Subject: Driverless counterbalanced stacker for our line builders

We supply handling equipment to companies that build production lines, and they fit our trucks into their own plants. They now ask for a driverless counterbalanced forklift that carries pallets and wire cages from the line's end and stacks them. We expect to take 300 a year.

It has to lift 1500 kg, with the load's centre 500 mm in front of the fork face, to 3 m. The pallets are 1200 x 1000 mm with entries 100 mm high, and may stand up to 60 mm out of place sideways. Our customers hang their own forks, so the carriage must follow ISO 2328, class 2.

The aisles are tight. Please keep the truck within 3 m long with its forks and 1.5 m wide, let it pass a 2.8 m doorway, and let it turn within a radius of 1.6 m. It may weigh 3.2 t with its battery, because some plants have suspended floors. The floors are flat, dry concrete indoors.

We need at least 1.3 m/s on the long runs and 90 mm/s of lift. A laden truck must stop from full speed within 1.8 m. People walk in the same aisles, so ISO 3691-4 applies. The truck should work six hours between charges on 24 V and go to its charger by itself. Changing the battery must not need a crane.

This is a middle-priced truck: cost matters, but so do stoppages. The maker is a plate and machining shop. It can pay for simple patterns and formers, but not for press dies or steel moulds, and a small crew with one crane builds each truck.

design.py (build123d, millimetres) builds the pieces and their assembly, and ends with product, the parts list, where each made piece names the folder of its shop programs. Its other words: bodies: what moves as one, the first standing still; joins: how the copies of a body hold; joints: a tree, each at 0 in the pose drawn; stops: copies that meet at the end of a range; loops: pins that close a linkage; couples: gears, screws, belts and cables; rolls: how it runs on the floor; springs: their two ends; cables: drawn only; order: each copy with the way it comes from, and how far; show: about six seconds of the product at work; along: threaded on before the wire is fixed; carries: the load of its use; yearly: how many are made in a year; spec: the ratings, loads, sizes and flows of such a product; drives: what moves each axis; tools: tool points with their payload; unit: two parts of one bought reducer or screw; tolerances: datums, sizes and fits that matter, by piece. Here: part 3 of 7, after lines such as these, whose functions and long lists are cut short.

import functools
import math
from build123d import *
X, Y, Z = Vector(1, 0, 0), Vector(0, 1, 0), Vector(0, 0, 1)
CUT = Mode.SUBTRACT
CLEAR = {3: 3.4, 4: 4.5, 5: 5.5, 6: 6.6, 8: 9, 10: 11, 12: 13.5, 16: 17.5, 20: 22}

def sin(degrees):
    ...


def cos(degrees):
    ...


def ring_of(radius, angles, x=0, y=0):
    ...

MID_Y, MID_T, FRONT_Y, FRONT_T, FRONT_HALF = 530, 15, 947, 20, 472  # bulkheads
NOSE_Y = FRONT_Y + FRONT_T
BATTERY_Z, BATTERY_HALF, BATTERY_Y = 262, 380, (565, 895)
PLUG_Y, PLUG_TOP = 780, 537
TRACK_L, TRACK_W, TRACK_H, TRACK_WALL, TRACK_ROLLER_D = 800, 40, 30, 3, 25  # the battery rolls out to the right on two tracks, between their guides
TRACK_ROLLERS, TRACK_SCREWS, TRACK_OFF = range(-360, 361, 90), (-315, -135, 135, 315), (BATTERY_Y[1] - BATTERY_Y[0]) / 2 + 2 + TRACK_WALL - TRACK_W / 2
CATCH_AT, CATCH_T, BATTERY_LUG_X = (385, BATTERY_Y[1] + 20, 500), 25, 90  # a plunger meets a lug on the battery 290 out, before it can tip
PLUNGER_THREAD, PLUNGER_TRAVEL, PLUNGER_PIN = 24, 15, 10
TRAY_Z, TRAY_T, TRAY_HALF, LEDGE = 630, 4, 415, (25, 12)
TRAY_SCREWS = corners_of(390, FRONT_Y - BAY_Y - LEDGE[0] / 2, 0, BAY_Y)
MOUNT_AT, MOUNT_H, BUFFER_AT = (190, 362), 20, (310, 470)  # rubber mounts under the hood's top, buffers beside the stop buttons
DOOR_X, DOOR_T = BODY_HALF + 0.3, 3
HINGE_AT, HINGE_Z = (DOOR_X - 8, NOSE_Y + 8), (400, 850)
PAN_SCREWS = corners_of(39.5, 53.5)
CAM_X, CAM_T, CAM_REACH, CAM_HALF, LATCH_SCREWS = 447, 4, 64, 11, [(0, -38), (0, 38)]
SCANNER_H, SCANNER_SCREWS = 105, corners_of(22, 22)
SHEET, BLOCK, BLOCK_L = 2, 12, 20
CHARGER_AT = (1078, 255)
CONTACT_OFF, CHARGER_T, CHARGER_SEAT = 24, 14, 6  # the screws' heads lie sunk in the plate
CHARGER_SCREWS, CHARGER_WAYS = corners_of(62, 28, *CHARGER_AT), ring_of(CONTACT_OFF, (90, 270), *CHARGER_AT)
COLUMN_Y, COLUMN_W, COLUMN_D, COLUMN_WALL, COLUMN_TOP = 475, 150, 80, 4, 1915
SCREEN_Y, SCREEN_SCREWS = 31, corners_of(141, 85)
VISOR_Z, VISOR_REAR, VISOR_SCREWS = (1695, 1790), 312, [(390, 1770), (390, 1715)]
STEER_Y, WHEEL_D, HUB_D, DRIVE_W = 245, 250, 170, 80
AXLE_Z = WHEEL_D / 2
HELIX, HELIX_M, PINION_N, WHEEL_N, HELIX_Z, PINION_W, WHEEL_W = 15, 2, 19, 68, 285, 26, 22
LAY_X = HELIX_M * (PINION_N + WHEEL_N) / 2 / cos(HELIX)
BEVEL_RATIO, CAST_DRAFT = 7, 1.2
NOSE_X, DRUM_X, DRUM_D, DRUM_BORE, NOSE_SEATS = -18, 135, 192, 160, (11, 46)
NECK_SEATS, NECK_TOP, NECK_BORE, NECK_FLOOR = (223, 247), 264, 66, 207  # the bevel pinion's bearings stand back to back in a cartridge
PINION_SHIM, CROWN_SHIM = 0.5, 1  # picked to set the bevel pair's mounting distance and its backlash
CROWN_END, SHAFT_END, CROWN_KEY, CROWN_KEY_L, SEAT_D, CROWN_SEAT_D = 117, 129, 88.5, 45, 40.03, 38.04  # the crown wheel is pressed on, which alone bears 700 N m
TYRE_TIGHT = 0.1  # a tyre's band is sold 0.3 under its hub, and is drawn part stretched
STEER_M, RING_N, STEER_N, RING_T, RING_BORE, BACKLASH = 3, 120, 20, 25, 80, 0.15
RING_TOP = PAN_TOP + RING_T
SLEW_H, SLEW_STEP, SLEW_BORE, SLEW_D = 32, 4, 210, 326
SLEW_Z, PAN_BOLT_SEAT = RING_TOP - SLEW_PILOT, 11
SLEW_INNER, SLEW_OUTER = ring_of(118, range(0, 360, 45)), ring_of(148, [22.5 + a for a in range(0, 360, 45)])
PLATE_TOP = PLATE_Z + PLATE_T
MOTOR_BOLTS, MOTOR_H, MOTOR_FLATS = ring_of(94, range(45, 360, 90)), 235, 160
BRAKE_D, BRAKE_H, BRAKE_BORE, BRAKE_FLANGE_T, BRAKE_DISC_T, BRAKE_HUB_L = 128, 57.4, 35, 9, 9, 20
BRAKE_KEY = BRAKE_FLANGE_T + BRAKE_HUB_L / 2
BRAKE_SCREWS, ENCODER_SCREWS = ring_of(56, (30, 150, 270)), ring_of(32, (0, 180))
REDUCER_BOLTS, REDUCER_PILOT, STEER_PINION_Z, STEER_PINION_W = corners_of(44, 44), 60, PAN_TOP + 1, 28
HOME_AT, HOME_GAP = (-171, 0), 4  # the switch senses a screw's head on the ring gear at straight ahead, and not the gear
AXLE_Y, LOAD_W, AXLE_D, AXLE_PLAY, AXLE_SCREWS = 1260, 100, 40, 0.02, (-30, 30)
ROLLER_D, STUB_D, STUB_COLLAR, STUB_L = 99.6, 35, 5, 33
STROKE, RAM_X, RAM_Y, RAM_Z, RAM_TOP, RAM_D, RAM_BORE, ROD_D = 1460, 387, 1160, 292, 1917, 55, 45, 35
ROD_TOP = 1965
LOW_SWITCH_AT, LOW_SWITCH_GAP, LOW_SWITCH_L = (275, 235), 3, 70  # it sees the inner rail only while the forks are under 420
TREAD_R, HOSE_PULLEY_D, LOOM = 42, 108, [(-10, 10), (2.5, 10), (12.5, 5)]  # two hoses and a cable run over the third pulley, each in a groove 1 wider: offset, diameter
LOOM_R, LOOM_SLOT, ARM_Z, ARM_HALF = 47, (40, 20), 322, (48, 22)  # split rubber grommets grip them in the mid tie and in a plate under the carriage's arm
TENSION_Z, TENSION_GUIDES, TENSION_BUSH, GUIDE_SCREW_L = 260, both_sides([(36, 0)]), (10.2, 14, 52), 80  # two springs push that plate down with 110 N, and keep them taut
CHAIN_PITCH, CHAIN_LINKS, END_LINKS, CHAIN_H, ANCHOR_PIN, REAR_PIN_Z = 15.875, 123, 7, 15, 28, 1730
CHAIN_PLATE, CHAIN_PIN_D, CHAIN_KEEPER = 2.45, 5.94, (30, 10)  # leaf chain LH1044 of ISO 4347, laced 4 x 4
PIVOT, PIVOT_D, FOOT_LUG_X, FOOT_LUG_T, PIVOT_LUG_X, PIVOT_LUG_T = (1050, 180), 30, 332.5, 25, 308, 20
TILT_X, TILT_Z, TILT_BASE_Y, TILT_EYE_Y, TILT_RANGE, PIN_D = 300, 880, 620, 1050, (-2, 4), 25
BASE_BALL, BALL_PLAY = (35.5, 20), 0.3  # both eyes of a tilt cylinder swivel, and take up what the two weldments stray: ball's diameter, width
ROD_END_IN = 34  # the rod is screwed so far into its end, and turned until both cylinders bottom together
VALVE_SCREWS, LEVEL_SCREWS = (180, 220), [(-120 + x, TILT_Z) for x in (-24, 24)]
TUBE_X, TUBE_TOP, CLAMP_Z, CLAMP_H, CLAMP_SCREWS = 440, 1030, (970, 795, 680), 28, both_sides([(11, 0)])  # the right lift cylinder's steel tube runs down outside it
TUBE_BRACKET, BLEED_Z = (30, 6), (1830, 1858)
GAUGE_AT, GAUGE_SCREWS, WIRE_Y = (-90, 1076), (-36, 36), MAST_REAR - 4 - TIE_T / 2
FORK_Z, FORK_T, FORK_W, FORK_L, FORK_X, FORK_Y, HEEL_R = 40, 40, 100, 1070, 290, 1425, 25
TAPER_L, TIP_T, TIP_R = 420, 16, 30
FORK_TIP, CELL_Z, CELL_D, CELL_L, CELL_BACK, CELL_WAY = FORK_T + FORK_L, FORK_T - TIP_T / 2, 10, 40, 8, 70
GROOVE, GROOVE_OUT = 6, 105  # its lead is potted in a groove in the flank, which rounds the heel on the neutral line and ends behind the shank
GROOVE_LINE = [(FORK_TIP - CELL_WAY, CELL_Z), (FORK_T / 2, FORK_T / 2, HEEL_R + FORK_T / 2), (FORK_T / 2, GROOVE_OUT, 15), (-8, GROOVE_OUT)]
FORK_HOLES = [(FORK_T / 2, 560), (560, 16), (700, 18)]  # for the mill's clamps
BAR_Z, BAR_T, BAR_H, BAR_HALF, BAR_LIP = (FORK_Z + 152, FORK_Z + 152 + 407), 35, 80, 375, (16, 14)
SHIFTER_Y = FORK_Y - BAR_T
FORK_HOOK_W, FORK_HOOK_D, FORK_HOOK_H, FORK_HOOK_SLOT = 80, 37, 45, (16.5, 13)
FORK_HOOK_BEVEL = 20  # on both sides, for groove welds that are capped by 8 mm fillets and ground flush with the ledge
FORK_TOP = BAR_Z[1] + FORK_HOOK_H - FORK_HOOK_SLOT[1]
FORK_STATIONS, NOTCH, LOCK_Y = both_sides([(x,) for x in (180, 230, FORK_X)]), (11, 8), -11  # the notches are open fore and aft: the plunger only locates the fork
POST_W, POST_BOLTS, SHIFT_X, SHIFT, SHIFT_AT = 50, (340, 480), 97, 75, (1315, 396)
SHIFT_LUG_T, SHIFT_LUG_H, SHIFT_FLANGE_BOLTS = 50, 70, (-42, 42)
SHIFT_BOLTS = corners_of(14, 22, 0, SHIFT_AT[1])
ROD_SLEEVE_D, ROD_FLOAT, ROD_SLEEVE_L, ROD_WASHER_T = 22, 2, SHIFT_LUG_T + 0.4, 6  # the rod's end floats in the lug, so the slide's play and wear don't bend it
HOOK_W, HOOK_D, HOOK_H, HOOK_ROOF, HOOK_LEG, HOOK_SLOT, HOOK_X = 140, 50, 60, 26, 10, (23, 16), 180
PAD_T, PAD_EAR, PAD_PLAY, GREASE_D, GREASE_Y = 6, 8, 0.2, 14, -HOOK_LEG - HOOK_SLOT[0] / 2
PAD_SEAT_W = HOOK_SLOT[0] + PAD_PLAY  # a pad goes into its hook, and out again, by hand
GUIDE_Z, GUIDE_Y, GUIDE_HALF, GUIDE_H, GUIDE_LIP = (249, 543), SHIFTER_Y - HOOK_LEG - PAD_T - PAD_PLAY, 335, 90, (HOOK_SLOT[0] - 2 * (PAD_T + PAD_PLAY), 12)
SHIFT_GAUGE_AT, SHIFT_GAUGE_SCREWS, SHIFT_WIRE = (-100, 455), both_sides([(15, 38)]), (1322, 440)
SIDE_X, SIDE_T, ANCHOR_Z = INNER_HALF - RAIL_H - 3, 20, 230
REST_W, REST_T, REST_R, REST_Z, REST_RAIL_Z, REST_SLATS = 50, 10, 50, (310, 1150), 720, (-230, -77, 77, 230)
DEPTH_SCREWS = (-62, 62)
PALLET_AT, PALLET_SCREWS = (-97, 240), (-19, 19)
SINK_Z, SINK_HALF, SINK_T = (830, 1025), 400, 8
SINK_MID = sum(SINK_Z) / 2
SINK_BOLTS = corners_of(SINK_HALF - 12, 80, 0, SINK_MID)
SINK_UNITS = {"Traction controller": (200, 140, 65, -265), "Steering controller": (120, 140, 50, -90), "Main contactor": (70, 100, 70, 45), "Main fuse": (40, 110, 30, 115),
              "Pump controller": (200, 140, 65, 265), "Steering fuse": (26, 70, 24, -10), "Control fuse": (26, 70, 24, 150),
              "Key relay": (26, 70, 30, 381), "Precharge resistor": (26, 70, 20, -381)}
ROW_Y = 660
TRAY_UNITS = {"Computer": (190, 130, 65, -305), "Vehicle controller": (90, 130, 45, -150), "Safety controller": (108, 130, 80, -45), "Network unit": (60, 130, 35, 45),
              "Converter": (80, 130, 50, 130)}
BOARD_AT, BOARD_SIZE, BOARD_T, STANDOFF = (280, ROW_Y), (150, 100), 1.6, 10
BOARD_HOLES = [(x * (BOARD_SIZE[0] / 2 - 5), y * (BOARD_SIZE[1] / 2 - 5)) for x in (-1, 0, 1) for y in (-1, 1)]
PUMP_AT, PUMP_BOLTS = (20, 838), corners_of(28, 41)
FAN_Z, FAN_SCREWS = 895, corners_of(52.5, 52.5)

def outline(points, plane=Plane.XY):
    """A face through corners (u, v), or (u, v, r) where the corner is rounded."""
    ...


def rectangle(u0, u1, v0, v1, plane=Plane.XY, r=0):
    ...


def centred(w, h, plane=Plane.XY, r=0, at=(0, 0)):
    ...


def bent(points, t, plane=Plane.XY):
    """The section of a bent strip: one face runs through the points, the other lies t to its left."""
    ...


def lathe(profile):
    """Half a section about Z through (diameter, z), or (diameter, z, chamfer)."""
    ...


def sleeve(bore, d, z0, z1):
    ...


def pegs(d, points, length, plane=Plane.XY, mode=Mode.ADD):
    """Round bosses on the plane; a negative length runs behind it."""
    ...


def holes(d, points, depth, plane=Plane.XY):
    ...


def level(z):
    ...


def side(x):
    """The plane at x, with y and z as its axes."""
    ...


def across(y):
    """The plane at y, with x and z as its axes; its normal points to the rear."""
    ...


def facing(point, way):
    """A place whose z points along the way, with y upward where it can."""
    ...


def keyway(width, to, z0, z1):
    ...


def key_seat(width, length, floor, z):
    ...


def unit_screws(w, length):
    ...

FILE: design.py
def make_shift_lug():
    plane, low, high = side(-SHIFT_LUG_T / 2), SHIFT_AT[1] - SHIFT_LUG_H / 2, SHIFT_AT[1] + SHIFT_LUG_H / 2
    with BuildPart() as p:
        extrude(outline([(SHIFTER_Y, low), (SHIFTER_Y, high), (SHIFT_AT[0] - 27, high, 24), (SHIFT_AT[0] - 27, low, 24)], plane), SHIFT_LUG_T)
        holes(ROD_SLEEVE_D + 2 * ROD_FLOAT, [SHIFT_AT], SHIFT_LUG_T, plane)
        holes(12, SHIFT_BOLTS, 26, across(SHIFTER_Y))
        holes(6, [(0, SHIFT_WIRE[0])], -14, level(high))
    return p.part


def make_rod_sleeve():
    with BuildPart() as p:
        revolve(sleeve(16.5, ROD_SLEEVE_D, 0, ROD_SLEEVE_L), Axis.Z)
    return p.part


def make_hook():
    """Welded on all round at y = 0, above and below the line of its pull; the roof of its slot, at z = 0, lies on the pad."""
    w, deep, low = PAD_SEAT_W, HOOK_SLOT[1], HOOK_ROOF - HOOK_H
    with BuildPart() as p:
        extrude(outline([(0, low), (0, HOOK_ROOF), (-HOOK_D, HOOK_ROOF), (-HOOK_D, -deep), (-HOOK_LEG - w, -deep), (-HOOK_LEG - w, 0), (-HOOK_LEG, 0), (-HOOK_LEG, low)], Plane.YZ), HOOK_W / 2, both=True)
        holes(6, [(0, GREASE_Y)], HOOK_ROOF)
    return p.part


def make_fork_hook():
    """Welded on at y = 0; its ledge at z = 0 hangs on a lip."""
    (w, deep), top = FORK_HOOK_SLOT, FORK_HOOK_H - FORK_HOOK_SLOT[1]
    with BuildPart() as p:
        extrude(outline([(0, 0), (-w, 0), (-w, -deep), (-FORK_HOOK_D, -deep), (-FORK_HOOK_D, top), (0, top)], Plane.YZ), FORK_HOOK_W / 2, both=True)
        for s in (1, -1):
            x = s * FORK_HOOK_W / 2
            extrude(outline([(x, 0), (x - s * FORK_HOOK_BEVEL, 0), (x, -FORK_HOOK_BEVEL)]), top, both=True, mode=CUT)
        holes(16, [(0, LOCK_Y)], -PLUNGER_THREAD - 3.5, level(top))
        holes(PLUNGER_PIN + 0.5, [(0, LOCK_Y)], top)
    return p.part


def make_shift_pad():
    # Its ears take the drag to the hook's ends; the hole brings grease to the top and both flanks of the lip
    (w, deep), half = HOOK_SLOT, HOOK_W / 2 + PAD_PLAY
    with BuildPart() as p:
        extrude(rectangle(GREASE_Y - w / 2, GREASE_Y + w / 2, -deep, PAD_EAR, Plane.YZ), half + PAD_T, both=True)
        extrude(centred(2 * half, 2 * w, at=(0, GREASE_Y)), PAD_EAR, mode=CUT)
        extrude(rectangle(GREASE_Y - w / 2 + PAD_T, GREASE_Y + w / 2 - PAD_T, -deep, -PAD_T, Plane.YZ), half + PAD_T, both=True, mode=CUT)
        holes(GREASE_D, [(0, GREASE_Y)], -deep)
    return p.part


def make_fork():
    """The back of the shank lies at y = 0, the blade's underside at z = 0."""
    top, flank = FORK_TOP - FORK_Z, side(FORK_W / 2)
    with BuildPart() as p:
        extrude(outline([(0, 0, FORK_T + HEEL_R), (FORK_TIP - TAPER_L, 0), (FORK_TIP, FORK_T - TIP_T), (FORK_TIP, FORK_T), (FORK_T, FORK_T, HEEL_R), (FORK_T, top), (0, top)], Plane.YZ), FORK_W / 2, both=True)
        fillet(p.edges().filter_by(Axis.Z).group_by(Axis.Y)[-1], TIP_R)
        holes(8, FORK_HOLES, -FORK_W, flank)
        for points in (GROOVE_LINE, GROOVE_LINE[::-1]):
            extrude(bent(points, GROOVE / 2, flank), -GROOVE, mode=CUT)
        holes(CELL_D, [(0, CELL_Z)], CELL_WAY + CELL_D, across(FORK_TIP))
        holes(CELL_D - 1, GROOVE_LINE[:1], -FORK_W / 2, flank)
    return p.part


def make_backrest_hoop():
    x, r = BAR_HALF + REST_T, REST_R
    with BuildPart() as p:
        extrude(bent([(x, REST_Z[0]), (x, REST_Z[1], r), (-x, REST_Z[1], r), (-x, REST_Z[0])], REST_T, Plane.XZ), -REST_W)
        for s in (1, -1):
            holes(CLEAR[12], [(BAR_T / 2, z) for z in POST_BOLTS], s * REST_T, side(s * BAR_HALF))
    return p.part


def make_backrest_rail():
    with BuildPart() as p:
        extrude(centred(2 * BAR_HALF, REST_W), -REST_T)
    return p.part


def make_backrest_slat():
    with BuildPart() as p:
        extrude(centred(8, 30), REST_Z[1] - REST_T - REST_RAIL_Z)
    return p.part


# Electrics

def make_heat_spreader():
    with BuildPart() as p:
        extrude(rectangle(-SINK_HALF, SINK_HALF, *SINK_Z, Plane.XZ, 8), SINK_T)
        holes(CLEAR[8], SINK_BOLTS, SINK_T, Plane.XZ)
        holes(5, [(x + u, SINK_MID + v) for w, length, _, x in SINK_UNITS.values() for u, v in unit_screws(w, length)], SINK_T, Plane.XZ)
    return p.part


def make_equipment_tray():
    with BuildPart() as p:
        extrude(rectangle(-TRAY_HALF, TRAY_HALF, MID_Y + MID_T + 2, FRONT_Y - 2, r=8), -TRAY_T)
        holes(CLEAR[6], TRAY_SCREWS, -TRAY_T)
        holes(4, [(x + u, ROW_Y + v) for w, length, _, x in TRAY_UNITS.values() for u, v in unit_screws(w, length)], -TRAY_T)
        holes(3, [(BOARD_AT[0] + u, BOARD_AT[1] + v) for u, v in BOARD_HOLES], -TRAY_T)
        holes(CLEAR[10], [(PUMP_AT[0] + u, PUMP_AT[1] + v) for u, v in PUMP_BOLTS], -TRAY_T)
    return p.part


def make_distribution_board():
    with BuildPart() as p:
        extrude(centred(*BOARD_SIZE), BOARD_T)
        holes(3.2, BOARD_HOLES, BOARD_T)
    return p.part


# Standard parts

CAP_HEAD = {3: (5.5, 2.5), 4: (7, 3), 5: (8.5, 4), 6: (10, 5), 8: (13, 6), 10: (16, 8), 12: (18, 10), 16: (24, 14)}
BUTTON_HEAD = {3: (5.7, 1.65, 2), 4: (7.6, 2.2, 2.5), 5: (9.5, 2.75, 3), 6: (10.5, 3.3, 4), 8: (14, 4.4, 5)}
HEX_HEAD = {6: (10, 4), 8: (13, 5.3), 10: (16, 6.4), 12: (18, 7.5), 16: (24, 10)}


def hexagon(flats, z):
    return outline(ring_of(flats / 2 / cos(30), range(0, 360, 60)), level(z))


@functools.cache
def cap_screw(d, length):
    head, key = CAP_HEAD[d]
    with BuildPart() as p:
        revolve(lathe([(0, -length), (d, -length, 0.5), (d, 0), (head, 0), (head, d, d / 10), (0, d)]), Axis.Z)
        extrude(hexagon(key, d), -0.55 * d, mode=CUT)
    return p.part


@functools.cache
def button_screw(d, length):
    head, high, key = BUTTON_HEAD[d]
    with BuildPart() as p:
        revolve(lathe([(0, -length), (d, -length, 0.5), (d, 0), (head, 0), (head, 0.2 * high), (0.8 * head, 0.62 * high), (0.48 * head, high), (0, high)]), Axis.Z)
        extrude(hexagon(key, high), -0.7 * high, mode=CUT)
    return p.part


@functools.cache
def hex_bolt(d, length):
    with BuildPart() as p:
        revolve(lathe([(0, -length), (d, -length, 0.6), (d, 0), (0, 0)]), Axis.Z)
        extrude(hexagon(HEX_HEAD[d][0], 0), HEX_HEAD[d][1])
    return p.part


@functools.cache
def nut(d, flats, high):
    with BuildPart() as p:
        extrude(hexagon(flats, 0), high)
        holes(d, [(0, 0)], high)
    return p.part


@functools.cache
def lock_nut(d, flats, high, overall):
    """With a nylon insert."""
    with BuildPart() as p:
        extrude(hexagon(flats, 0), high)
        revolve(lathe([(0, high), (0.94 * flats, high), (0.8 * flats, overall), (0, overall)]), Axis.Z)
        holes(d, [(0, 0)], overall)
    return p.part


def make_clinch_nut():
    with BuildPart() as p:
        revolve(lathe([(4, -0.9), (5.4, -0.9), (5.4, 0), (7.9, 0), (7.9, 2), (4, 2)]), Axis.Z)
    return p.part


def make_anchor_pin():
    with BuildPart() as p:
        revolve(lathe([(0, -9.5), (5, -9.5, 0.5), (5, -2.4), (3.86, -2.4), (3.86, 0), (CHAIN_PIN_D, 0, 0.2), (CHAIN_PIN_D, 30), (10, 30), (10, 34.5, 0.4), (0, 34.5)]), Axis.Z)
        extrude(hexagon(3, 34.5), -2.4, mode=CUT)
    return p.part


def make_guide_screw():
    head = GUIDE_SCREW_L + 7
    with BuildPart() as p:
        revolve(lathe([(0, -13), (8, -13, 0.8), (8, -2), (6.2, -2), (6.2, 0), (9.98, 0), (9.98, GUIDE_SCREW_L), (16, GUIDE_SCREW_L), (16, head, 0.8), (0, head)]), Axis.Z)
        extrude(hexagon(5, head), -4.2, mode=CUT)
    return p.part


LOOP_CLIP_D = 10  # diameter of the cable, pipe or hose that it holds
LOOP_CLIP_W = 12  # width of the steel band
LOOP_CLIP_T = 0.8  # thickness of the band
LOOP_CLIP_LINER = 1.5  # thickness of the rubber under the band
LOOP_CLIP_BEND = 1.5  # inner radius of the upper leg's bend
LOOP_CLIP_HOLE = 5.3  # screw hole
LOOP_CLIP_HX = 13.0  # from the bundle's axis to the screw
LOOP_CLIP_END = 19.0  # from the bundle's axis to the legs' end
LOOP_CLIP_RUN = 5.34  # straight rubber on the lower leg
LOOP_CLIP_ARC = 285  # how far the rubber goes round the loop
LOOP_CLIP_WIDE = 14.4  # width over the rubber


def make_loop_clip_band():
    r, b = LOOP_CLIP_D / 2 + LOOP_CLIP_LINER + LOOP_CLIP_T / 2, LOOP_CLIP_BEND + LOOP_CLIP_T / 2  # to the middle of the band: the loop, the upper leg's bend
    zl, zu = r + LOOP_CLIP_T / 2, 1.5 * LOOP_CLIP_T + 0.2
    fall = math.asin((zl - zu - b) / (r + b))
    xb = (r + b) * math.cos(fall)
    deg = math.degrees(fall)
    with BuildPart() as band:
        with BuildLine(Plane.XZ) as path:
            Line((LOOP_CLIP_END, LOOP_CLIP_T / 2), (0, LOOP_CLIP_T / 2))
            CenterArc((0, zl), r, -90, -270 - deg)
            CenterArc((xb, zu + b), b, 180 - deg, 90 + deg)
            Line((xb, zu), (LOOP_CLIP_END, zu))
        with BuildSketch(Plane(origin=(LOOP_CLIP_END, 0, LOOP_CLIP_T / 2), x_dir=(0, 1, 0), z_dir=(-1, 0, 0))):
            Rectangle(LOOP_CLIP_W, LOOP_CLIP_T)
        sweep(path=path.line)
        with Locations((LOOP_CLIP_HX, 0)):
            Cylinder(LOOP_CLIP_HOLE / 2, 10, mode=Mode.SUBTRACT)
        fillet(band.edges().filter_by(Axis.Z).group_by(Axis.X)[-1], 0.4 * LOOP_CLIP_W)  # the legs' rounded ends
    return band.part


def make_loop_clip_liner():
    r = LOOP_CLIP_D / 2 + LOOP_CLIP_LINER  # the band's inside
    zl = r + LOOP_CLIP_T
    with BuildPart() as liner:
        with BuildSketch(Plane.YZ) as channel:  # a channel that grips the band's edges
            with Locations((0, (LOOP_CLIP_T + LOOP_CLIP_LINER - 0.8) / 2)):
                Rectangle(LOOP_CLIP_WIDE, LOOP_CLIP_T + LOOP_CLIP_LINER + 0.8)
            with Locations((0, LOOP_CLIP_T / 2)):
                Rectangle(LOOP_CLIP_W + 0.1, LOOP_CLIP_T + 0.1, mode=Mode.SUBTRACT)
            with Locations((0, -0.5)):
                Rectangle(LOOP_CLIP_W - 4, 1.2, mode=Mode.SUBTRACT)
        extrude(amount=LOOP_CLIP_RUN)
        revolve(channel.sketch, axis=Axis((0, 0, zl), (0, 1, 0)), revolution_arc=LOOP_CLIP_ARC)
        split(bisect_by=Plane.XY)  # the screw presses the lips flat on the face below
    return liner.part


def make_oil_plug():
    with BuildPart() as p:
        revolve(lathe([(0, -12), (12, -12, 1), (12, -2.25), (9.6, -2.25), (9.6, 0), (17, 0), (17, 3, 0.5), (0, 3)]), Axis.Z)
        extrude(hexagon(6, 3), -7, mode=CUT)
    return p.part


def make_breather():
    with BuildPart() as p:
        revolve(lathe([(6, -12), (14, -12, 1), (14, -2.25), (11.6, -2.25), (11.6, 0), (12, 0), (12, 11), (17, 11), (17, 18, 1), (0, 18), (0, 10), (6, 10)]), Axis.Z)
        extrude(hexagon(17, 0), 6)
        holes(6, [(0, 0)], 6)
        holes(3, [(0, 8)], 12, side(-6))
    return p.part


def make_grease_nipple():
    with BuildPart() as p:
        revolve(lathe([(0, -5.5), (6, -5.5, 0.6), (6, 3), (4.9, 4.4), (4.9, 5.8), (6.5, 6.8), (6.5, 7.9), (3.2, 10.5), (0, 10.5)]), Axis.Z)
        extrude(hexagon(7, 0), 3)
    return p.part


@functools.cache
def flanged_sleeve(screw, d, length, flange, t):
    with BuildPart() as p:
        revolve(lathe([(screw + 0.4, 0), (d, 0), (d, length), (flange, length), (flange, length + t), (screw + 0.4, length + t)]), Axis.Z)
    return p.part


@functools.cache
def washer(bore, d, high):
    with BuildPart() as p:
        revolve(sleeve(bore, d, 0, high), Axis.Z)
    return p.part


@functools.cache
def round_bar(d, z0, z1):
    with BuildPart() as p:
        revolve(lathe([(0, z0), (d, z0, 0.6), (d, z1, 0.6), (0, z1)]), Axis.Z)
    return p.part


@functools.cache
def parallel_key(width, high, length):
    with BuildPart() as p:
        extrude(centred(width, length, Plane.YZ, width / 2), high)
    return p.part


@functools.cache
def slotted_nut(d, outside, high):
    with BuildPart() as p:
        revolve(sleeve(d, outside, 0, high), Axis.Z)
        with PolarLocations(outside / 2, 4):
            Box(4, 5, 3 * high, mode=CUT)
    return p.part


@functools.cache
def ball_bearing(bore, d, width, ring):
    """A sealed bearing's inner ring, or its outer ring with balls and seals."""
    split_d = bore + 0.3 * (d - bore)
    with BuildPart() as p:
        if ring == "inner":
            revolve(lathe([(bore, 0, 0.8), (split_d, 0), (split_d, width), (bore, width, 0.8)]), Axis.Z)
        else:
            seal_d = d - 0.3 * (d - bore)
            revolve(lathe([(split_d + 0.1, 0.8), (seal_d, 0.8), (seal_d, 0), (d, 0, 0.8), (d, width, 0.8), (seal_d, width), (seal_d, width - 0.8), (split_d + 0.1, width - 0.8)]), Axis.Z)
    return p.part


@functools.cache
def taper_bearing(bore, d, width, ring):
    """A taper roller bearing's cup, whose back lies at z = 0, or its cone with the rollers."""
    cup, small, large = 0.76 * width, d - 0.42 * (d - bore), d - 0.16 * (d - bore)
    with BuildPart() as p:
        if ring == "cup":
            revolve(lathe([(small, 0), (d, 0, 0.8), (d, cup), (large, cup)]), Axis.Z)
        else:
            rise = (large - small) / cup
            revolve(lathe([(bore, 0.5), (small + 0.5 * rise - 0.08, 0.5), (large - 0.08, cup), (large - 0.08, width - 2), (bore + 10, width - 2), (bore + 10, width), (bore, width, 0.8)]), Axis.Z)
    return p.part


@functools.cache
def grommet(hole, bore, t):
    """For a panel that lies under z = 0; in plate, the lip that is pushed through is small."""
    r, lip = hole / 2 + 2.5, hole / 2 + (1.2 if t <= SHEET else 0.9)
    with BuildPart() as p:
        revolve(outline([(bore / 2, 2, 0.4), (bore / 2, -t - 2, 0.4), (lip, -t - 2, 0.8), (lip, -t, 0.4), (hole / 2, -t), (hole / 2, 0), (r, 0, 0.8), (r, 2, 0.8)], Plane.XZ), Axis.Z)
    return p.part


@functools.cache
def loom_clamp(t):
    """Split rubber that its slot, in a plate under z = 0, squeezes round the hoses and the cable."""
    w, h = LOOM_SLOT
    with BuildPart() as p:
        extrude(centred(w, h, r=h / 2), -t)
        extrude(centred(w + 6, h + 6, r=h / 2 + 3), 3)
        extrude(centred(w + 1.8, h + 1.8, level(-t), h / 2 + 0.9), -2)
        for x, d in LOOM:
            holes(d, [(x, 0)], -t - 5, level(3))
    return p.part


def make_cover_seal():
    with BuildPart() as p:
        Torus((155.2 + 2.5) / 2, 1.25)
    return p.part


def make_shaft_seal():
    with BuildPart() as p:
        revolve(lathe([(50, 0), (72, 0), (72, 8), (68, 8), (68, 2.5), (55, 2.5), (55, 7), (50, 7)]), Axis.Z)
    return p.part


# Bought units

def tyre(width):
    bore = (HUB_D - TYRE_TIGHT) / 2
    revolve(outline([(bore, -width / 2), (WHEEL_D / 2, -width / 2, 6), (WHEEL_D / 2, width / 2, 6), (bore, width / 2)], Plane.XZ), Axis.Z)


def make_drive_tyre():
    with BuildPart() as p:
        tyre(DRIVE_W)
    return p.part


def make_load_tyre():
    with BuildPart() as p:
        tyre(LOAD_W)
    return p.part


def make_bevel_pinion():
    low, high, top, seat, collar = AXLE_Z + 52, AXLE_Z + 74, HELIX_Z + WHEEL_W / 2, 30.03, NECK_SEATS[0] - 17
    with BuildPart() as p:
        revolve(lathe([(0, low), (2 * 52 / BEVEL_RATIO - 0.3, low), (2 * 74 / BEVEL_RATIO - 0.3, high), (21, high + 2), (38, high + 2, 1), (38, collar), (seat, collar),
                       (seat, NECK_TOP - 1, 1), (25, NECK_TOP - 1), (25, top - 1), (20, top - 1), (20, top + 8), (0, top + 8)]), Axis.Z)
        key_seat(8, 25, 8.5, HELIX_Z - 6)
    return p.part


def make_crown_wheel():
    with BuildPart() as p:
        revolve(lathe([(38, NOSE_SEATS[1] + 19 + CROWN_SHIM), (54, NOSE_SEATS[1] + 19 + CROWN_SHIM), (60, LAY_X + 13), (104, LAY_X + 13), (104, LAY_X + 52 / BEVEL_RATIO + 0.15), (148, LAY_X + 74 / BEVEL_RATIO + 0.15),
                       (148, CROWN_END - 2), (60, CROWN_END), (38, CROWN_END)]), Axis.Z)
        for s in (1, -1):
            keyway(10, s * 22.3, NOSE_SEATS[1], CROWN_END)
    return p.part


MOTOR_STUDS = [(x, -112) for x in (-28, 0, 28)]


def make_traction_stator():
    with BuildPart() as p:
        revolve(lathe([(25.06, -5), (RING_BORE - 0.05, -5, 0.8), (RING_BORE - 0.05, 0), (206, 0), (206, 12), (156, 12), (156, 30), (170, 30), (170, MOTOR_H - 35), (160, MOTOR_H - 35), (160, MOTOR_H), (20.06, MOTOR_H),
                       (20.06, MOTOR_H - 25), (91, MOTOR_H - 25), (91, 25), (25.06, 25)]), Axis.Z)
        with PolarLocations(MOTOR_FLATS / 2 + 15, 4):
            Box(30, MOTOR_FLATS, 26, mode=CUT)
        with Locations((0, 0, MOTOR_H / 2 - 2)), PolarLocations(85, 24):
            Box(10, 8, MOTOR_H - 60, mode=CUT)
        extrude(rectangle(-45, 45, -128, -70, level(MOTOR_H - 90), 5), 50)
        pegs(12, MOTOR_STUDS, 18, level(MOTOR_H - 40))
        holes(CLEAR[8], MOTOR_BOLTS, 12)
        holes(6, BRAKE_SCREWS, -16, level(MOTOR_H))
    return p.part

def make_traction_rotor():
    low, top = HELIX_Z - PINION_W / 2 - RING_TOP, MOTOR_H + BRAKE_H + 22
    with BuildPart() as p:
        revolve(lathe([(0, low), (19, low, 0.8), (19, low + PINION_W), (25, low + PINION_W), (25, 25.1), (40, 25.1), (40, 45), (90, 45), (90, MOTOR_H - 45), (40, MOTOR_H - 45), (40, MOTOR_H - 25.1), (20, MOTOR_H - 25.1),
                       (20, MOTOR_H + 32), (12, MOTOR_H + 32), (12, top, 0.5), (0, top)]), Axis.Z)
        key_seat(6, 20, 6, HELIX_Z - RING_TOP)
        key_seat(6, 20, 6.5, MOTOR_H + BRAKE_KEY)
    return p.part


def make_brake_flange():
    # The steel face that the disc is pressed on
    with BuildPart() as p:
        revolve(sleeve(BRAKE_BORE, BRAKE_D, 0, BRAKE_FLANGE_T), Axis.Z)
        holes(6.4, BRAKE_SCREWS, BRAKE_FLANGE_T)
    return p.part


def make_brake_body():
    # Coil body, springs and armature plate are drawn as one
    d, z = BRAKE_D, BRAKE_FLANGE_T + BRAKE_DISC_T
    with BuildPart() as p:
        revolve(lathe([(BRAKE_BORE, z), (d, z), (d, z + 7), (d - 4, z + 7), (d - 4, z + 8), (d, z + 8), (d, BRAKE_H, 1.3), (BRAKE_BORE, BRAKE_H)]), Axis.Z)
        pegs(10, BRAKE_SCREWS, BRAKE_DISC_T, level(BRAKE_FLANGE_T))
        holes(6.4, BRAKE_SCREWS, BRAKE_H)
        holes(3, ENCODER_SCREWS, -9, level(BRAKE_H))
    return p.part


def make_brake_disc():
    low, high, top = BRAKE_FLANGE_T + 0.1, BRAKE_FLANGE_T + BRAKE_DISC_T - 0.1, BRAKE_FLANGE_T + BRAKE_HUB_L
    with BuildPart() as p:
        revolve(lathe([(20, low), (100, low), (100, high), (34, high), (34, top), (20, top)]), Axis.Z)
        keyway(6, 12.8, 0, top)
    return p.part


def make_motor_encoder():
    with BuildPart() as p:
        revolve(lathe([(12.06, 0), (74, 0), (74, 3), (54, 3), (54, 32, 2), (0, 32), (0, 24), (12.06, 24)]), Axis.Z)
        holes(CLEAR[3], ENCODER_SCREWS, 3)
    return p.part


def make_slewing_inner_ring():
    with BuildPart() as p:
        revolve(lathe([(SLEW_BORE, 0, 1), (263, 0), (263, 12), (270, 18), (263, 24), (263, SLEW_H), (SLEW_BORE, SLEW_H, 1)]), Axis.Z)
        holes(CLEAR[10], SLEW_INNER, SLEW_H)
        holes(17.5, SLEW_INNER, -11, level(SLEW_H))
    return p.part


def make_slewing_outer_ring():
    with BuildPart() as p:
        revolve(lathe([(263.1, SLEW_STEP), (SLEW_D, SLEW_STEP, 1), (SLEW_D, SLEW_STEP + SLEW_H, 1), (263.1, SLEW_STEP + SLEW_H), (263.1, 24), (270.1, 18), (263.1, 12)]), Axis.Z)
        holes(10, SLEW_OUTER, SLEW_H, level(SLEW_STEP))
    return p.part


def make_steering_reducer():
    nose = STEER_PINION_Z + STEER_PINION_W + 5 - PLATE_TOP
    with BuildPart() as p:
        revolve(lathe([(28.06, nose), (REDUCER_PILOT - 0.05, nose, 1), (REDUCER_PILOT - 0.05, 0), (90, 0), (90, 100), (0, 100), (0, 60), (70, 60), (70, 20), (28.06, 20)]), Axis.Z)
        extrude(centred(106, 106, r=8), 10)
        holes(28.06, [(0, 0)], 10)
        holes(CLEAR[8], REDUCER_BOLTS, 10)
    return p.part


def make_steering_motor():
    with BuildPart() as p:
        extrude(centred(80, 80, level(100), 12), 125)
        pegs(22, [(0, 190)], 12, side(40))
    return p.part


def make_steering_encoder():
    with BuildPart() as p:
        revolve(lathe([(0, 225), (64, 225), (64, 262, 3), (0, 262)]), Axis.Z)
    return p.part


def make_steering_shaft():
    low = STEER_PINION_Z - PLATE_TOP
    with BuildPart() as p:
        revolve(lathe([(8, low + 0.5), (21.98, low + 0.5, 0.8), (21.98, low + STEER_PINION_W), (28, low + STEER_PINION_W), (28, 20.1), (69, 20.1), (69, 59.9), (0, 59.9), (0, low + 22), (8, low + 22)]), Axis.Z)
        key_seat(6, 20, 7.5, low + STEER_PINION_W / 2)
    return p.part


def make_home_switch():
    with BuildPart() as p:
        revolve(lathe([(0, SLEW_Z + HOME_GAP), (12, SLEW_Z + HOME_GAP), (12, PLATE_TOP + 14), (9, PLATE_TOP + 14), (9, PLATE_TOP + 24), (0, PLATE_TOP + 24)]), Axis.Z)
    return p.part


def make_height_switch():
    with BuildPart() as p:
        revolve(lathe([(0, -LOW_SWITCH_L), (12, -LOW_SWITCH_L), (12, 15 - LOW_SWITCH_L), (18, 15 - LOW_SWITCH_L), (18, 0, 0.5), (0, 0)]), Axis.Z)
    return p.part


RAM_L, RAM_BASE, RAM_PISTON, RAM_PORT = RAM_TOP - RAM_Z, 45, 55, 33


def make_lift_barrel():
    gland = RAM_BASE + RAM_PISTON + STROKE
    with BuildPart() as p:
        revolve(lathe([(12, 0), (RAM_D, 0, 1), (RAM_D, RAM_L, 2), (ROD_D + 0.08, RAM_L), (ROD_D + 0.08, gland), (RAM_BORE, gland), (RAM_BORE, RAM_BASE), (0, RAM_BASE), (0, 22), (12, 22)]), Axis.Z)
        holes(16.7, [(0, RAM_PORT)], -13, across(-RAM_D / 2))  # G3/8 port with its hose-burst valve
        pegs(14, [(0, z - RAM_Z) for z in BLEED_Z], 12, across(3 - RAM_D / 2))  # bleed screw and vent
    return p.part


def make_lift_rod():
    top = ROD_TOP - RAM_Z
    with BuildPart() as p:
        revolve(lathe([(0, RAM_BASE), (RAM_BORE - 0.08, RAM_BASE, 1), (RAM_BORE - 0.08, RAM_BASE + RAM_PISTON), (ROD_D, RAM_BASE + RAM_PISTON), (ROD_D, top, 1), (16, top), (16, top - 36), (0, top - 36)]), Axis.Z)
    return p.part


ROD_END_D = 25  # bore in the ball (H7)
ROD_END_TH = 24  # thread
ROD_END_B = 31  # ball width
ROD_END_C = 22  # eye width
ROD_END_HEAD = 60  # eye diameter
ROD_END_BALL = 42.86  # ball diameter
ROD_END_H = 94  # ball's centre to the end of the shank
ROD_END_TL = 42  # thread length
ROD_END_NECK = 33.5  # shank diameter
ROD_END_AF = 36  # hexagon across flats
ROD_END_HEX = 12  # hexagon length


def make_rod_end_body():
    with BuildPart() as body:
        with Locations(Location((0, 0, 0), (90, 0, 0))):
            Cylinder(ROD_END_HEAD / 2, ROD_END_C)
        fillet(body.edges().filter_by(GeomType.CIRCLE), ROD_END_C * 0.15)
        with Locations((0, 0, -ROD_END_H)):
            Cylinder(ROD_END_NECK / 2, ROD_END_H - ROD_END_BALL / 4 - ROD_END_HEAD / 4, align=(Align.CENTER, Align.CENTER, Align.MIN))
        with BuildSketch(Plane.XY.offset(-ROD_END_H)):
            RegularPolygon(ROD_END_AF / 2, 6, major_radius=False)
        extrude(amount=ROD_END_HEX)
        with Locations((0, 0, -ROD_END_H)):
            Cylinder(ROD_END_TH / 2, ROD_END_TL, align=(Align.CENTER, Align.CENTER, Align.MIN), mode=Mode.SUBTRACT)  # tapped
        with Locations(Location((0, ROD_END_C / 2, 0), (90, 0, 0)), Location((0, -ROD_END_C / 2, 0), (90, 0, 0))):
            Cylinder(ROD_END_BALL * 0.35 + ROD_END_HEAD * 0.15, ROD_END_C * 0.1, mode=Mode.SUBTRACT)  # the race lies a little below the eye's faces
        Sphere(ROD_END_BALL / 2 + 0.03, mode=Mode.SUBTRACT)
    return body.part


def make_rod_end_ball():
    with BuildPart() as ball:
        Sphere(ROD_END_BALL / 2)
        Box(ROD_END_BALL, ROD_END_B, ROD_END_BALL, mode=Mode.INTERSECT)
        with Locations(Location((0, 0, 0), (90, 0, 0))):
            Cylinder(ROD_END_D / 2, ROD_END_B, mode=Mode.SUBTRACT)
    return ball.part


def tilt_length(angle):
    y, z = TILT_EYE_Y - PIVOT[0], TILT_Z - PIVOT[1]
    return math.hypot(PIVOT[0] + y * cos(angle) - z * sin(angle) - TILT_BASE_Y, PIVOT[1] + y * sin(angle) + z * cos(angle) - TILT_Z)


TILT_L = TILT_EYE_Y - TILT_BASE_Y
TILT_STROKE = (round(tilt_length(TILT_RANGE[1]) - TILT_L, 1), round(tilt_length(TILT_RANGE[0]) - TILT_L, 1))
TILT_PISTON, TILT_PORTS = (120, 160), (58, 200)
TILT_NUT = TILT_L - ROD_END_H
TILT_THREAD = (TILT_NUT - 18, TILT_NUT + ROD_END_IN)


def make_base_ball():
    d, width = BASE_BALL
    with BuildPart() as p:
        Sphere(d / 2)
        Box(d + 1, d + 1, width, mode=Mode.INTERSECT)
        Cylinder(PIN_D / 2, width, mode=CUT)
    return p.part


def make_tilt_barrel():
    low, high = TILT_PISTON[0] + TILT_STROKE[0], TILT_PISTON[1] + TILT_STROKE[1]
    with BuildPart() as p:
        revolve(lathe([(0, 22), (40, 22), (60, 34), (60, 250, 2), (30.08, 250), (30.08, high), (50, high), (50, low), (0, low)]), Axis.Z)
        pegs(64, [(0, 0)], 18, side(-9))
        Sphere(BASE_BALL[0] / 2 + 0.03, rotation=(0, 90, 0), mode=CUT)
        pegs(24, [(0, z) for z in TILT_PORTS], -14, across(27))
    return p.part


def make_tilt_rod():
    start, end = TILT_THREAD
    with BuildPart() as p:
        revolve(lathe([(0, TILT_PISTON[0]), (49.92, TILT_PISTON[0]), (49.92, TILT_PISTON[1]), (30, TILT_PISTON[1]), (30, start), (24, start), (24, end, 1.5), (0, end)]), Axis.Z)
        with Locations((0, 0, start - 8)), PolarLocations(15, 2):
            Box(3, 30, 12, mode=CUT)  # flats for a 27 spanner
    return p.part


SHIFT_BARREL, SHIFT_PORTS = 214, (36, 185)
SHIFT_REACH = SHIFT_X - SHIFT_LUG_T / 2 - ROD_WASHER_T + SIDE_X - SIDE_T
SHIFT_NUT = SHIFT_REACH + ROD_SLEEVE_L + 2 * ROD_WASHER_T
SHIFT_END = SHIFT_NUT + 22


def make_shift_barrel():
    with BuildPart() as p:
        revolve(lathe([(0, 0), (60, 0), (60, SHIFT_BARREL, 2), (25.08, SHIFT_BARREL), (25.08, 40 + 2 * SHIFT), (50, 40 + 2 * SHIFT), (50, 15), (0, 15)]), Axis.Z)
        extrude(centred(62, 104, r=10), 12)
        holes(CLEAR[10], [(0, z) for z in SHIFT_FLANGE_BOLTS], 12)
        pegs(20, [(0, z) for z in SHIFT_PORTS], -12, side(-27))
    return p.part


def make_shift_rod():
    with BuildPart() as p:
        revolve(lathe([(0, 15 + SHIFT), (49.92, 15 + SHIFT), (49.92, 40 + SHIFT), (25, 40 + SHIFT), (25, SHIFT_REACH), (16, SHIFT_REACH), (16, SHIFT_END, 1), (0, SHIFT_END)]), Axis.Z)
    return p.part


def make_chain_end():
    with BuildPart() as p:
        for first, packs in ((0, [(-3, 2), (1, 2)]), (1, [(-4, 1), (-1, 2), (3, 1)])):
            for start, plates in packs:
                with BuildSketch(side(start * CHAIN_PLATE)):
                    with Locations(*[(0, (k + 0.5) * CHAIN_PITCH) for k in range(first, END_LINKS, 2)]):
                        SlotCenterToCenter(CHAIN_PITCH, CHAIN_H - 0.6 * first, rotation=90)
                extrude(amount=plates * CHAIN_PLATE)
        pegs(CHAIN_PIN_D, [(0, k * CHAIN_PITCH) for k in range(1, END_LINKS)], 22.8, side(-11.4))
        holes(6, [(0, 0)], 8 * CHAIN_PLATE, side(-4 * CHAIN_PLATE))
    return p.part


def make_mast_roller():
    # Inner ring, balls and tyre are drawn as one
    with BuildPart() as p:
        revolve(lathe([(STUB_D, STUB_COLLAR), (52, STUB_COLLAR), (52, STUB_COLLAR + 0.5), (ROLLER_D, STUB_COLLAR + 0.5, 2), (ROLLER_D, STUB_L - 0.5, 2), (52, STUB_L - 0.5), (52, STUB_L), (STUB_D, STUB_L)]), Axis.Z)
    return p.part


def make_height_gauge():
    with BuildPart() as p:
        extrude(centred(88, 56, r=4), 4)
        extrude(centred(56, 56, r=8), 62)
        pegs(44, [(0, 32)], 26, across(-28))
        pegs(12, [(0, WIRE_Y - GAUGE_AT[1])], 10, level(62))
        holes(CLEAR[5], [(x, 0) for x in GAUGE_SCREWS], 4)
    return p.part


def make_wire_eye():
    with BuildPart() as p:
        revolve(lathe([(0, -10), (6, -10), (6, 0), (12, 0), (12, 14, 2), (0, 14)]), Axis.Z)
    return p.part


def make_inclinometer():
    with BuildPart() as p:
        extrude(centred(62, 40, r=5), 4)
        extrude(centred(36, 40, r=3), 20)
        holes(CLEAR[4], [(-24, 0), (24, 0)], 4)
    return p.part


def make_lowering_valve():
    with BuildPart() as p:
        extrude(centred(60, 30, r=2, at=(0, -5)), 40)
        holes(CLEAR[6], [(x - sum(VALVE_SCREWS) / 2, 0) for x in VALVE_SCREWS], 40)
        pegs(19, [(0, -5)], 22, level(40))
        pegs(19, [(-5, 20)], 12, side(30))
        pegs(19, [(-5, 20)], -12, side(-30))
    return p.part


def make_tube_clamp():
    # Its two halves are drawn as one
    with BuildPart() as p:
        extrude(centred(37, 30, r=4), CLAMP_H)
        holes(12, [(0, CLAMP_H / 2)], 30, across(15))
        holes(CLEAR[6], CLAMP_SCREWS, CLAMP_H)
    return p.part


def make_depth_camera():
    with BuildPart() as p:
        extrude(centred(140, 30, r=4), 4)
        extrude(centred(108, 30, r=3), 36)
        holes(16, [(x, 20) for x in (-36, 0, 36)], 1.5, across(15))
        holes(CLEAR[5], [(x, 0) for x in DEPTH_SCREWS], 4)
    return p.part


def make_tip_photocell():
    with BuildPart() as p:
        revolve(lathe([(0, -CELL_L), (CELL_D - 0.1, -CELL_L, 0.5), (CELL_D - 0.1, 0), (0, 0)]), Axis.Z)
    return p.part


def make_pallet_sensor():
    # It looks down and forward from behind the forks' faces, at the edge of a pallet that is home
    with BuildPart() as p:
        extrude(centred(50, 40, r=4), 3)
        extrude(outline([(-20, 0), (20, 0), (20, 32), (-8, 32), (-20, 6)], Plane.YZ), 12, both=True)
        holes(CLEAR[4], [(x, 0) for x in PALLET_SCREWS], 3)
    return p.part


def make_shift_gauge():
    with BuildPart() as p:
        extrude(rectangle(-25, 25, -25, 48, r=4), 4)
        extrude(centred(50, 50, r=6), 36)
        pegs(10, [(SHIFT_WIRE[1] - SHIFT_GAUGE_AT[1], GUIDE_Y - BAR_T - SHIFT_WIRE[0])], 8, side(23))
        holes(CLEAR[5], SHIFT_GAUGE_SCREWS, 4)
    return p.part


def make_scanner_base():
    with BuildPart() as p:
        extrude(centred(80, 80, r=16), -58)
        holes(5, SCANNER_SCREWS, -12)
    return p.part


def make_scanner_window():
    with BuildPart() as p:
        revolve(lathe([(0, -58), (74, -58), (62, 8 - SCANNER_H), (70, 8 - SCANNER_H), (70, -SCANNER_H, 2), (0, -SCANNER_H)]), Axis.Z)
    return p.part


@functools.cache
def flanged_unit(w, length, high, hole, fins=0, posts=()):
    """A housed unit on a base with its screw holes, with its terminals or sockets on top."""
    with BuildPart() as p:
        extrude(centred(w, length + 28, r=4), 3)
        extrude(centred(w, length - 4, r=4), high)
        holes(CLEAR[hole], unit_screws(w, length), 3)
        if fins:
            with Locations((0, 18, high)), GridLocations(w / (fins + 1), 0, fins, 1):
                Box(w / (fins + 1) / 2, length - 56, 24, mode=CUT)
        pegs(min(16, w / 3), posts, 12, level(high))
    return p.part


def row(count, pitch, y):
    return tuple((pitch * (k - (count - 1) / 2), y) for k in range(count))


SOCKETS = tuple(q for y in (-48, -16, 16, 48) for q in row(3, 28, y)) + tuple(q for y in (-32, 0, 32) for q in row(2, 28, y))
POSTS = {"Traction controller": row(5, 36, -45) + row(4, 36, 45), "Pump controller": row(5, 36, -45) + row(1, 0, 45) + row(2, 72, 45), "Steering controller": row(3, 36, -45) + row(4, 26, 45) + row(2, 26, 15),
         "Key relay": ((0, -24), (0, 0), (0, 24)), "Precharge resistor": ((0, -22), (0, 22)),
         "Main contactor": ((0, -26), (0, 26), (-20, 0), (22, 0)), "Main fuse": ((0, -36), (0, 36)), "Steering fuse": ((0, -22), (0, 22)), "Control fuse": ((0, -22), (0, 22)),
         "Computer": row(8, 22, -45), "Vehicle controller": SOCKETS, "Safety controller": SOCKETS + row(2, 84, -32) + row(2, 84, 32),
         "Network unit": row(2, 28, -45) + row(1, 0, 45) + row(2, 28, 0) + row(1, 0, 22), "Converter": row(3, 26, -45), "Front module": row(2, 26, -45),
         "Carriage module": tuple((0, y) for y in range(-45, 46, 18))}


def sink_unit(name):
    w, length, high, x = SINK_UNITS[name]
    return facing((x, MID_Y - SINK_T, SINK_MID), -Y) * flanged_unit(w, length, high, 5, 0, POSTS[name])


def tray_unit(name, fins=0):
    w, length, high, x = TRAY_UNITS[name]
    return Pos(x, ROW_Y, TRAY_Z) * flanged_unit(w, length, high, 4, fins, POSTS[name])


PUMP_PORTS, PUMP_STUDS = row(3, 28, -45) + row(2, 40, 45), [(220, y) for y in (-26, 0, 26)]
PUMP_VALVES, GAUGE_PORT = row(3, 29, -15) + row(3, 29, 15), (0, -65, 100)  # coils: raise, lower, tilt forward and back, shift right and left; the gauge port opens into the lift line


def make_pump_block():
    with BuildPart() as p:
        extrude(centred(90, 130, r=4), 140)
        holes(10, PUMP_BOLTS, 20)
        pegs(22, PUMP_PORTS, 14, level(140))
        pegs(27, PUMP_VALVES, 48, level(140))
        holes(12, [(0, 0)], -15, Plane(facing(GAUGE_PORT, -Y)))
    return p.part


def make_pressure_sensor():
    with BuildPart() as p:
        revolve(lathe([(0, -12), (12, -12, 1), (12, 0), (19, 0), (19, 32, 1), (12, 32), (12, 40), (0, 40)]), Axis.Z)
        extrude(hexagon(22, 0), 9)
    return p.part


def make_pump_motor():
    with BuildPart() as p:
        pegs(132, [(0, 75)], 215, side(45))
        pegs(110, [(0, 75)], 30, side(260))
        pegs(12, PUMP_STUDS, 24, level(130))
    return p.part


def make_oil_tank():
    with BuildPart() as p:
        extrude(centred(170, 150, side(-45), 30, (0, 80)), -340)
        pegs(36, [(0, 126)], -40, side(-385))  # the filler's elbow brings the cap out to the left door
        pegs(38, [(-425, 0)], 48, level(106))
        pegs(44, [(-425, 0)], 18, level(154))
        extrude(centred(162, 142, side(-49), 26, (0, 80)), -332, mode=CUT)
    return p.part


def make_battery():
    (y0, y1), high, lug = BATTERY_Y, 320, CATCH_AT[2] - 4 - BATTERY_Z
    with BuildPart() as p:
        extrude(rectangle(-BATTERY_HALF, BATTERY_HALF, y0, y1, r=6), high)
        extrude(outline([(BATTERY_LUG_X - 60, lug - 20), (BATTERY_LUG_X, lug - 20), (BATTERY_LUG_X, lug), (BATTERY_LUG_X - 20, lug)], across(CATCH_AT[1] + 6)), CATCH_AT[1] + 6 - y1)
        for s in (1, -1):
            extrude(centred(120, 30, side(s * BATTERY_HALF), 12, (y0 + 80, high - 60)), -s * 20, mode=CUT)
            extrude(centred(76, 110, side(s * BATTERY_HALF), 5, (PLUG_Y, PLUG_TOP - 55 - BATTERY_Z)), s * 56)  # the plugs for the truck and the charger
    return p.part


def make_roller_track():
    """Its guide stands toward +y."""
    half, t = TRACK_W / 2, TRACK_WALL
    with BuildPart() as p:
        extrude(outline([(-half, 0), (half, 0), (half, TRACK_H + 20), (half - t, TRACK_H + 20), (half - t, t), (t - half, t), (t - half, TRACK_H - 5), (-half, TRACK_H - 5)], Plane.YZ), TRACK_L / 2, both=True)
        holes(8, [(x, TRACK_H - TRACK_ROLLER_D / 2) for x in TRACK_ROLLERS], TRACK_W, across(half))
        holes(CLEAR[6], [(x, 0) for x in TRACK_SCREWS], t)
    return p.part


def make_track_roller():
    # Axle, bearings and shell are drawn as one
    half, shell = TRACK_W / 2, TRACK_W / 2 - TRACK_WALL - 1
    with BuildPart() as p:
        revolve(lathe([(0, -half), (8, -half), (8, -shell), (TRACK_ROLLER_D, -shell, 1), (TRACK_ROLLER_D, shell, 1), (8, shell), (8, half), (0, half)]), Axis.Z)
    return p.part


def make_plunger_body():
    with BuildPart() as p:
        revolve(lathe([(0, -PLUNGER_THREAD), (16, -PLUNGER_THREAD, 1), (16, 0), (0, 0)]), Axis.Z)
        extrude(hexagon(19, 0), 8)
        holes(PLUNGER_PIN + 0.04, [(0, 0)], -PLUNGER_THREAD - 8, level(8))
    return p.part


def make_plunger_pin():
    tip = -PLUNGER_THREAD - PLUNGER_TRAVEL
    with BuildPart() as p:
        revolve(lathe([(0, tip), (PLUNGER_PIN, tip, 1), (PLUNGER_PIN, 8), (18, 8), (16, 22), (31, 28), (31, 37, 3), (0, 37)]), Axis.Z)
    return p.part


def make_charging_plate():
    screws_at = [(y - CHARGER_AT[0], z - CHARGER_AT[1]) for y, z in CHARGER_SCREWS]
    with BuildPart() as p:
        extrude(centred(144, 76, r=6), CHARGER_T)
        holes(CLEAR[6], screws_at, CHARGER_T)
        holes(11, screws_at, CHARGER_T, level(CHARGER_SEAT))
    return p.part


def make_charging_contact():
    with BuildPart() as p:
        extrude(centred(96, 20, r=4), 4)
    return p.part


def make_pilot_contact():
    with BuildPart() as p:
        extrude(centred(96, 10, r=4), 4)
    return p.part


def make_fan():
    with BuildPart() as p:
        extrude(centred(120, 120, r=6), 25)
        holes(114, [(0, 0)], 25)
        pegs(44, [(0, 0)], 23, level(1))
        with Locations((0, 0, 12)), PolarLocations(39, 7):
            Box(39, 20, 1.5, rotation=(35, 0, 0))
        for z in (0, 23):
            for d in (58, 76, 94):
                revolve(sleeve(d, d + 4, z, z + 2), Axis.Z)
            for w, h in ((118, 4), (4, 118)):
                extrude(centred(w, h, level(z)), 2)
        holes(CLEAR[4], FAN_SCREWS, 25)
    return p.part


def make_standoff():
    with BuildPart() as p:
        extrude(hexagon(5.5, 0), STANDOFF)
        pegs(3, [(0, 0)], -6)
        holes(3, [(0, 0)], -7, level(STANDOFF))
    return p.part


def make_hood_mount():
    with BuildPart() as p:
        revolve(lathe([(0, -10), (8, -10), (8, 0), (25, 0), (25, MOUNT_H), (8, MOUNT_H), (8, MOUNT_H - 10), (0, MOUNT_H - 10)]), Axis.Z)
    return p.part


def make_deck_buffer():
    with BuildPart() as p:
        revolve(lathe([(0, -10), (8, -10), (8, 0), (25, 0), (25, 25, 3), (0, 25)]), Axis.Z)
    return p.part


def make_hinge_pin_half():
    with BuildPart() as p:
        revolve(lathe([(0, -50), (15, -50, 3), (15, 0), (8, 0), (8, 22, 1), (0, 22)]), Axis.Z)
        extrude(rectangle(-3, 3, NOSE_Y - HINGE_AT[1], 0), -45)
    return p.part


def make_hinge_socket_half():
    with BuildPart() as p:
        revolve(lathe([(8.1, 0), (15, 0), (15, 50, 3), (0, 50), (0, 24), (8.1, 24)]), Axis.Z)
        extrude(rectangle(5, DOOR_X - HINGE_AT[0], -3, 3), 45)
    return p.part


def make_latch_pan():
    with BuildPart() as p:
        extrude(centred(90, 118, r=10), 2)
        extrude(centred(75.6, 103.6, r=6), -20)
        extrude(centred(70, 98, level(2), 5), -16, mode=CUT)
        holes(14.1, [(0, 0)], -20)
        holes(4, LATCH_SCREWS, 5.5, level(-20))
        holes(CLEAR[3], PAN_SCREWS, 2)
    return p.part


LATCH_DEEP = DOOR_X + DOOR_T - CAM_X


def make_latch_handle():
    with BuildPart() as p:
        extrude(centred(24, 62, level(-13.9), 8), 13.9)
        pegs(14, [(0, 0)], CAM_T - LATCH_DEEP + 13, level(-13))
        pegs(22, [(0, 0)], -3, level(-20.1))
        extrude(centred(8, 8, level(CAM_T - LATCH_DEEP)), 0.2 - CAM_T)
        holes(6, [(0, 0)], 12, level(-LATCH_DEEP))
    return p.part


def make_door_plug():
    with BuildPart() as p:
        revolve(lathe([(0, 0), (27.3, 0), (27.3, -10), (29, -10), (31, -DOOR_T - 0.6), (29.9, -DOOR_T), (29.9, 0), (35, 0), (35, 1.5, 0.5), (0, 1.5)]), Axis.Z)
        with Locations((0, 0, -6)), PolarLocations(15, 6):
            Box(6, 2.6, 10, mode=CUT)
    return p.part


def make_stop_body():
    with BuildPart() as p:
        revolve(lathe([(0, -50), (21, -50), (21, -16), (22, -16), (22, 0), (36, 0), (36, 2), (29, 2), (29, 14), (0, 14)]), Axis.Z)
    return p.part


def make_stop_head():
    with BuildPart() as p:
        revolve(lathe([(0, 14), (22, 14), (22, 19), (42, 19), (42, 36, 4), (0, 36)]), Axis.Z)
    return p.part


def make_push_button():
    with BuildPart() as p:
        revolve(lathe([(0, -34), (20, -34), (20, -16), (22, -16), (22, 0), (30, 0), (30, 5, 1.5), (21, 5), (21, 3.5), (0, 3.5)]), Axis.Z)
    return p.part


def make_key_switch():
    with BuildPart() as p:
        revolve(lathe([(0, -40), (20, -40), (20, -16), (22, -16), (22, 0), (34, 0), (34, 16, 2), (0, 16)]), Axis.Z)
        extrude(centred(26, 30, side(-1.5), 8, (0, 28)), 3)
    return p.part


def make_screen_frame():
    with BuildPart() as p:
        extrude(centred(296, 232, r=8), 7)
        extrude(centred(266, 202, r=4), -38)
        extrude(centred(249, 187.5, level(7)), -2, mode=CUT)
        holes(4, SCREEN_SCREWS, 5.5)
    return p.part


def make_screen_glass():
    with BuildPart() as p:
        extrude(centred(246, 184.5, level(5)), 1.5)
    return p.part


VISOR_FACE = [(VISOR_REAR + 4, VISOR_Z[1] - 10), (VISOR_REAR + 55, VISOR_Z[0] + 5)]


def make_obstacle_camera():
    with BuildPart() as p:
        extrude(outline([*VISOR_FACE, (405, VISOR_FACE[1][1]), (405, VISOR_FACE[0][1])], Plane.YZ), COLUMN_W / 2, both=True)
        for s in (1, -1):
            holes(4, VISOR_SCREWS, -s * 9, side(s * COLUMN_W / 2))
    return p.part
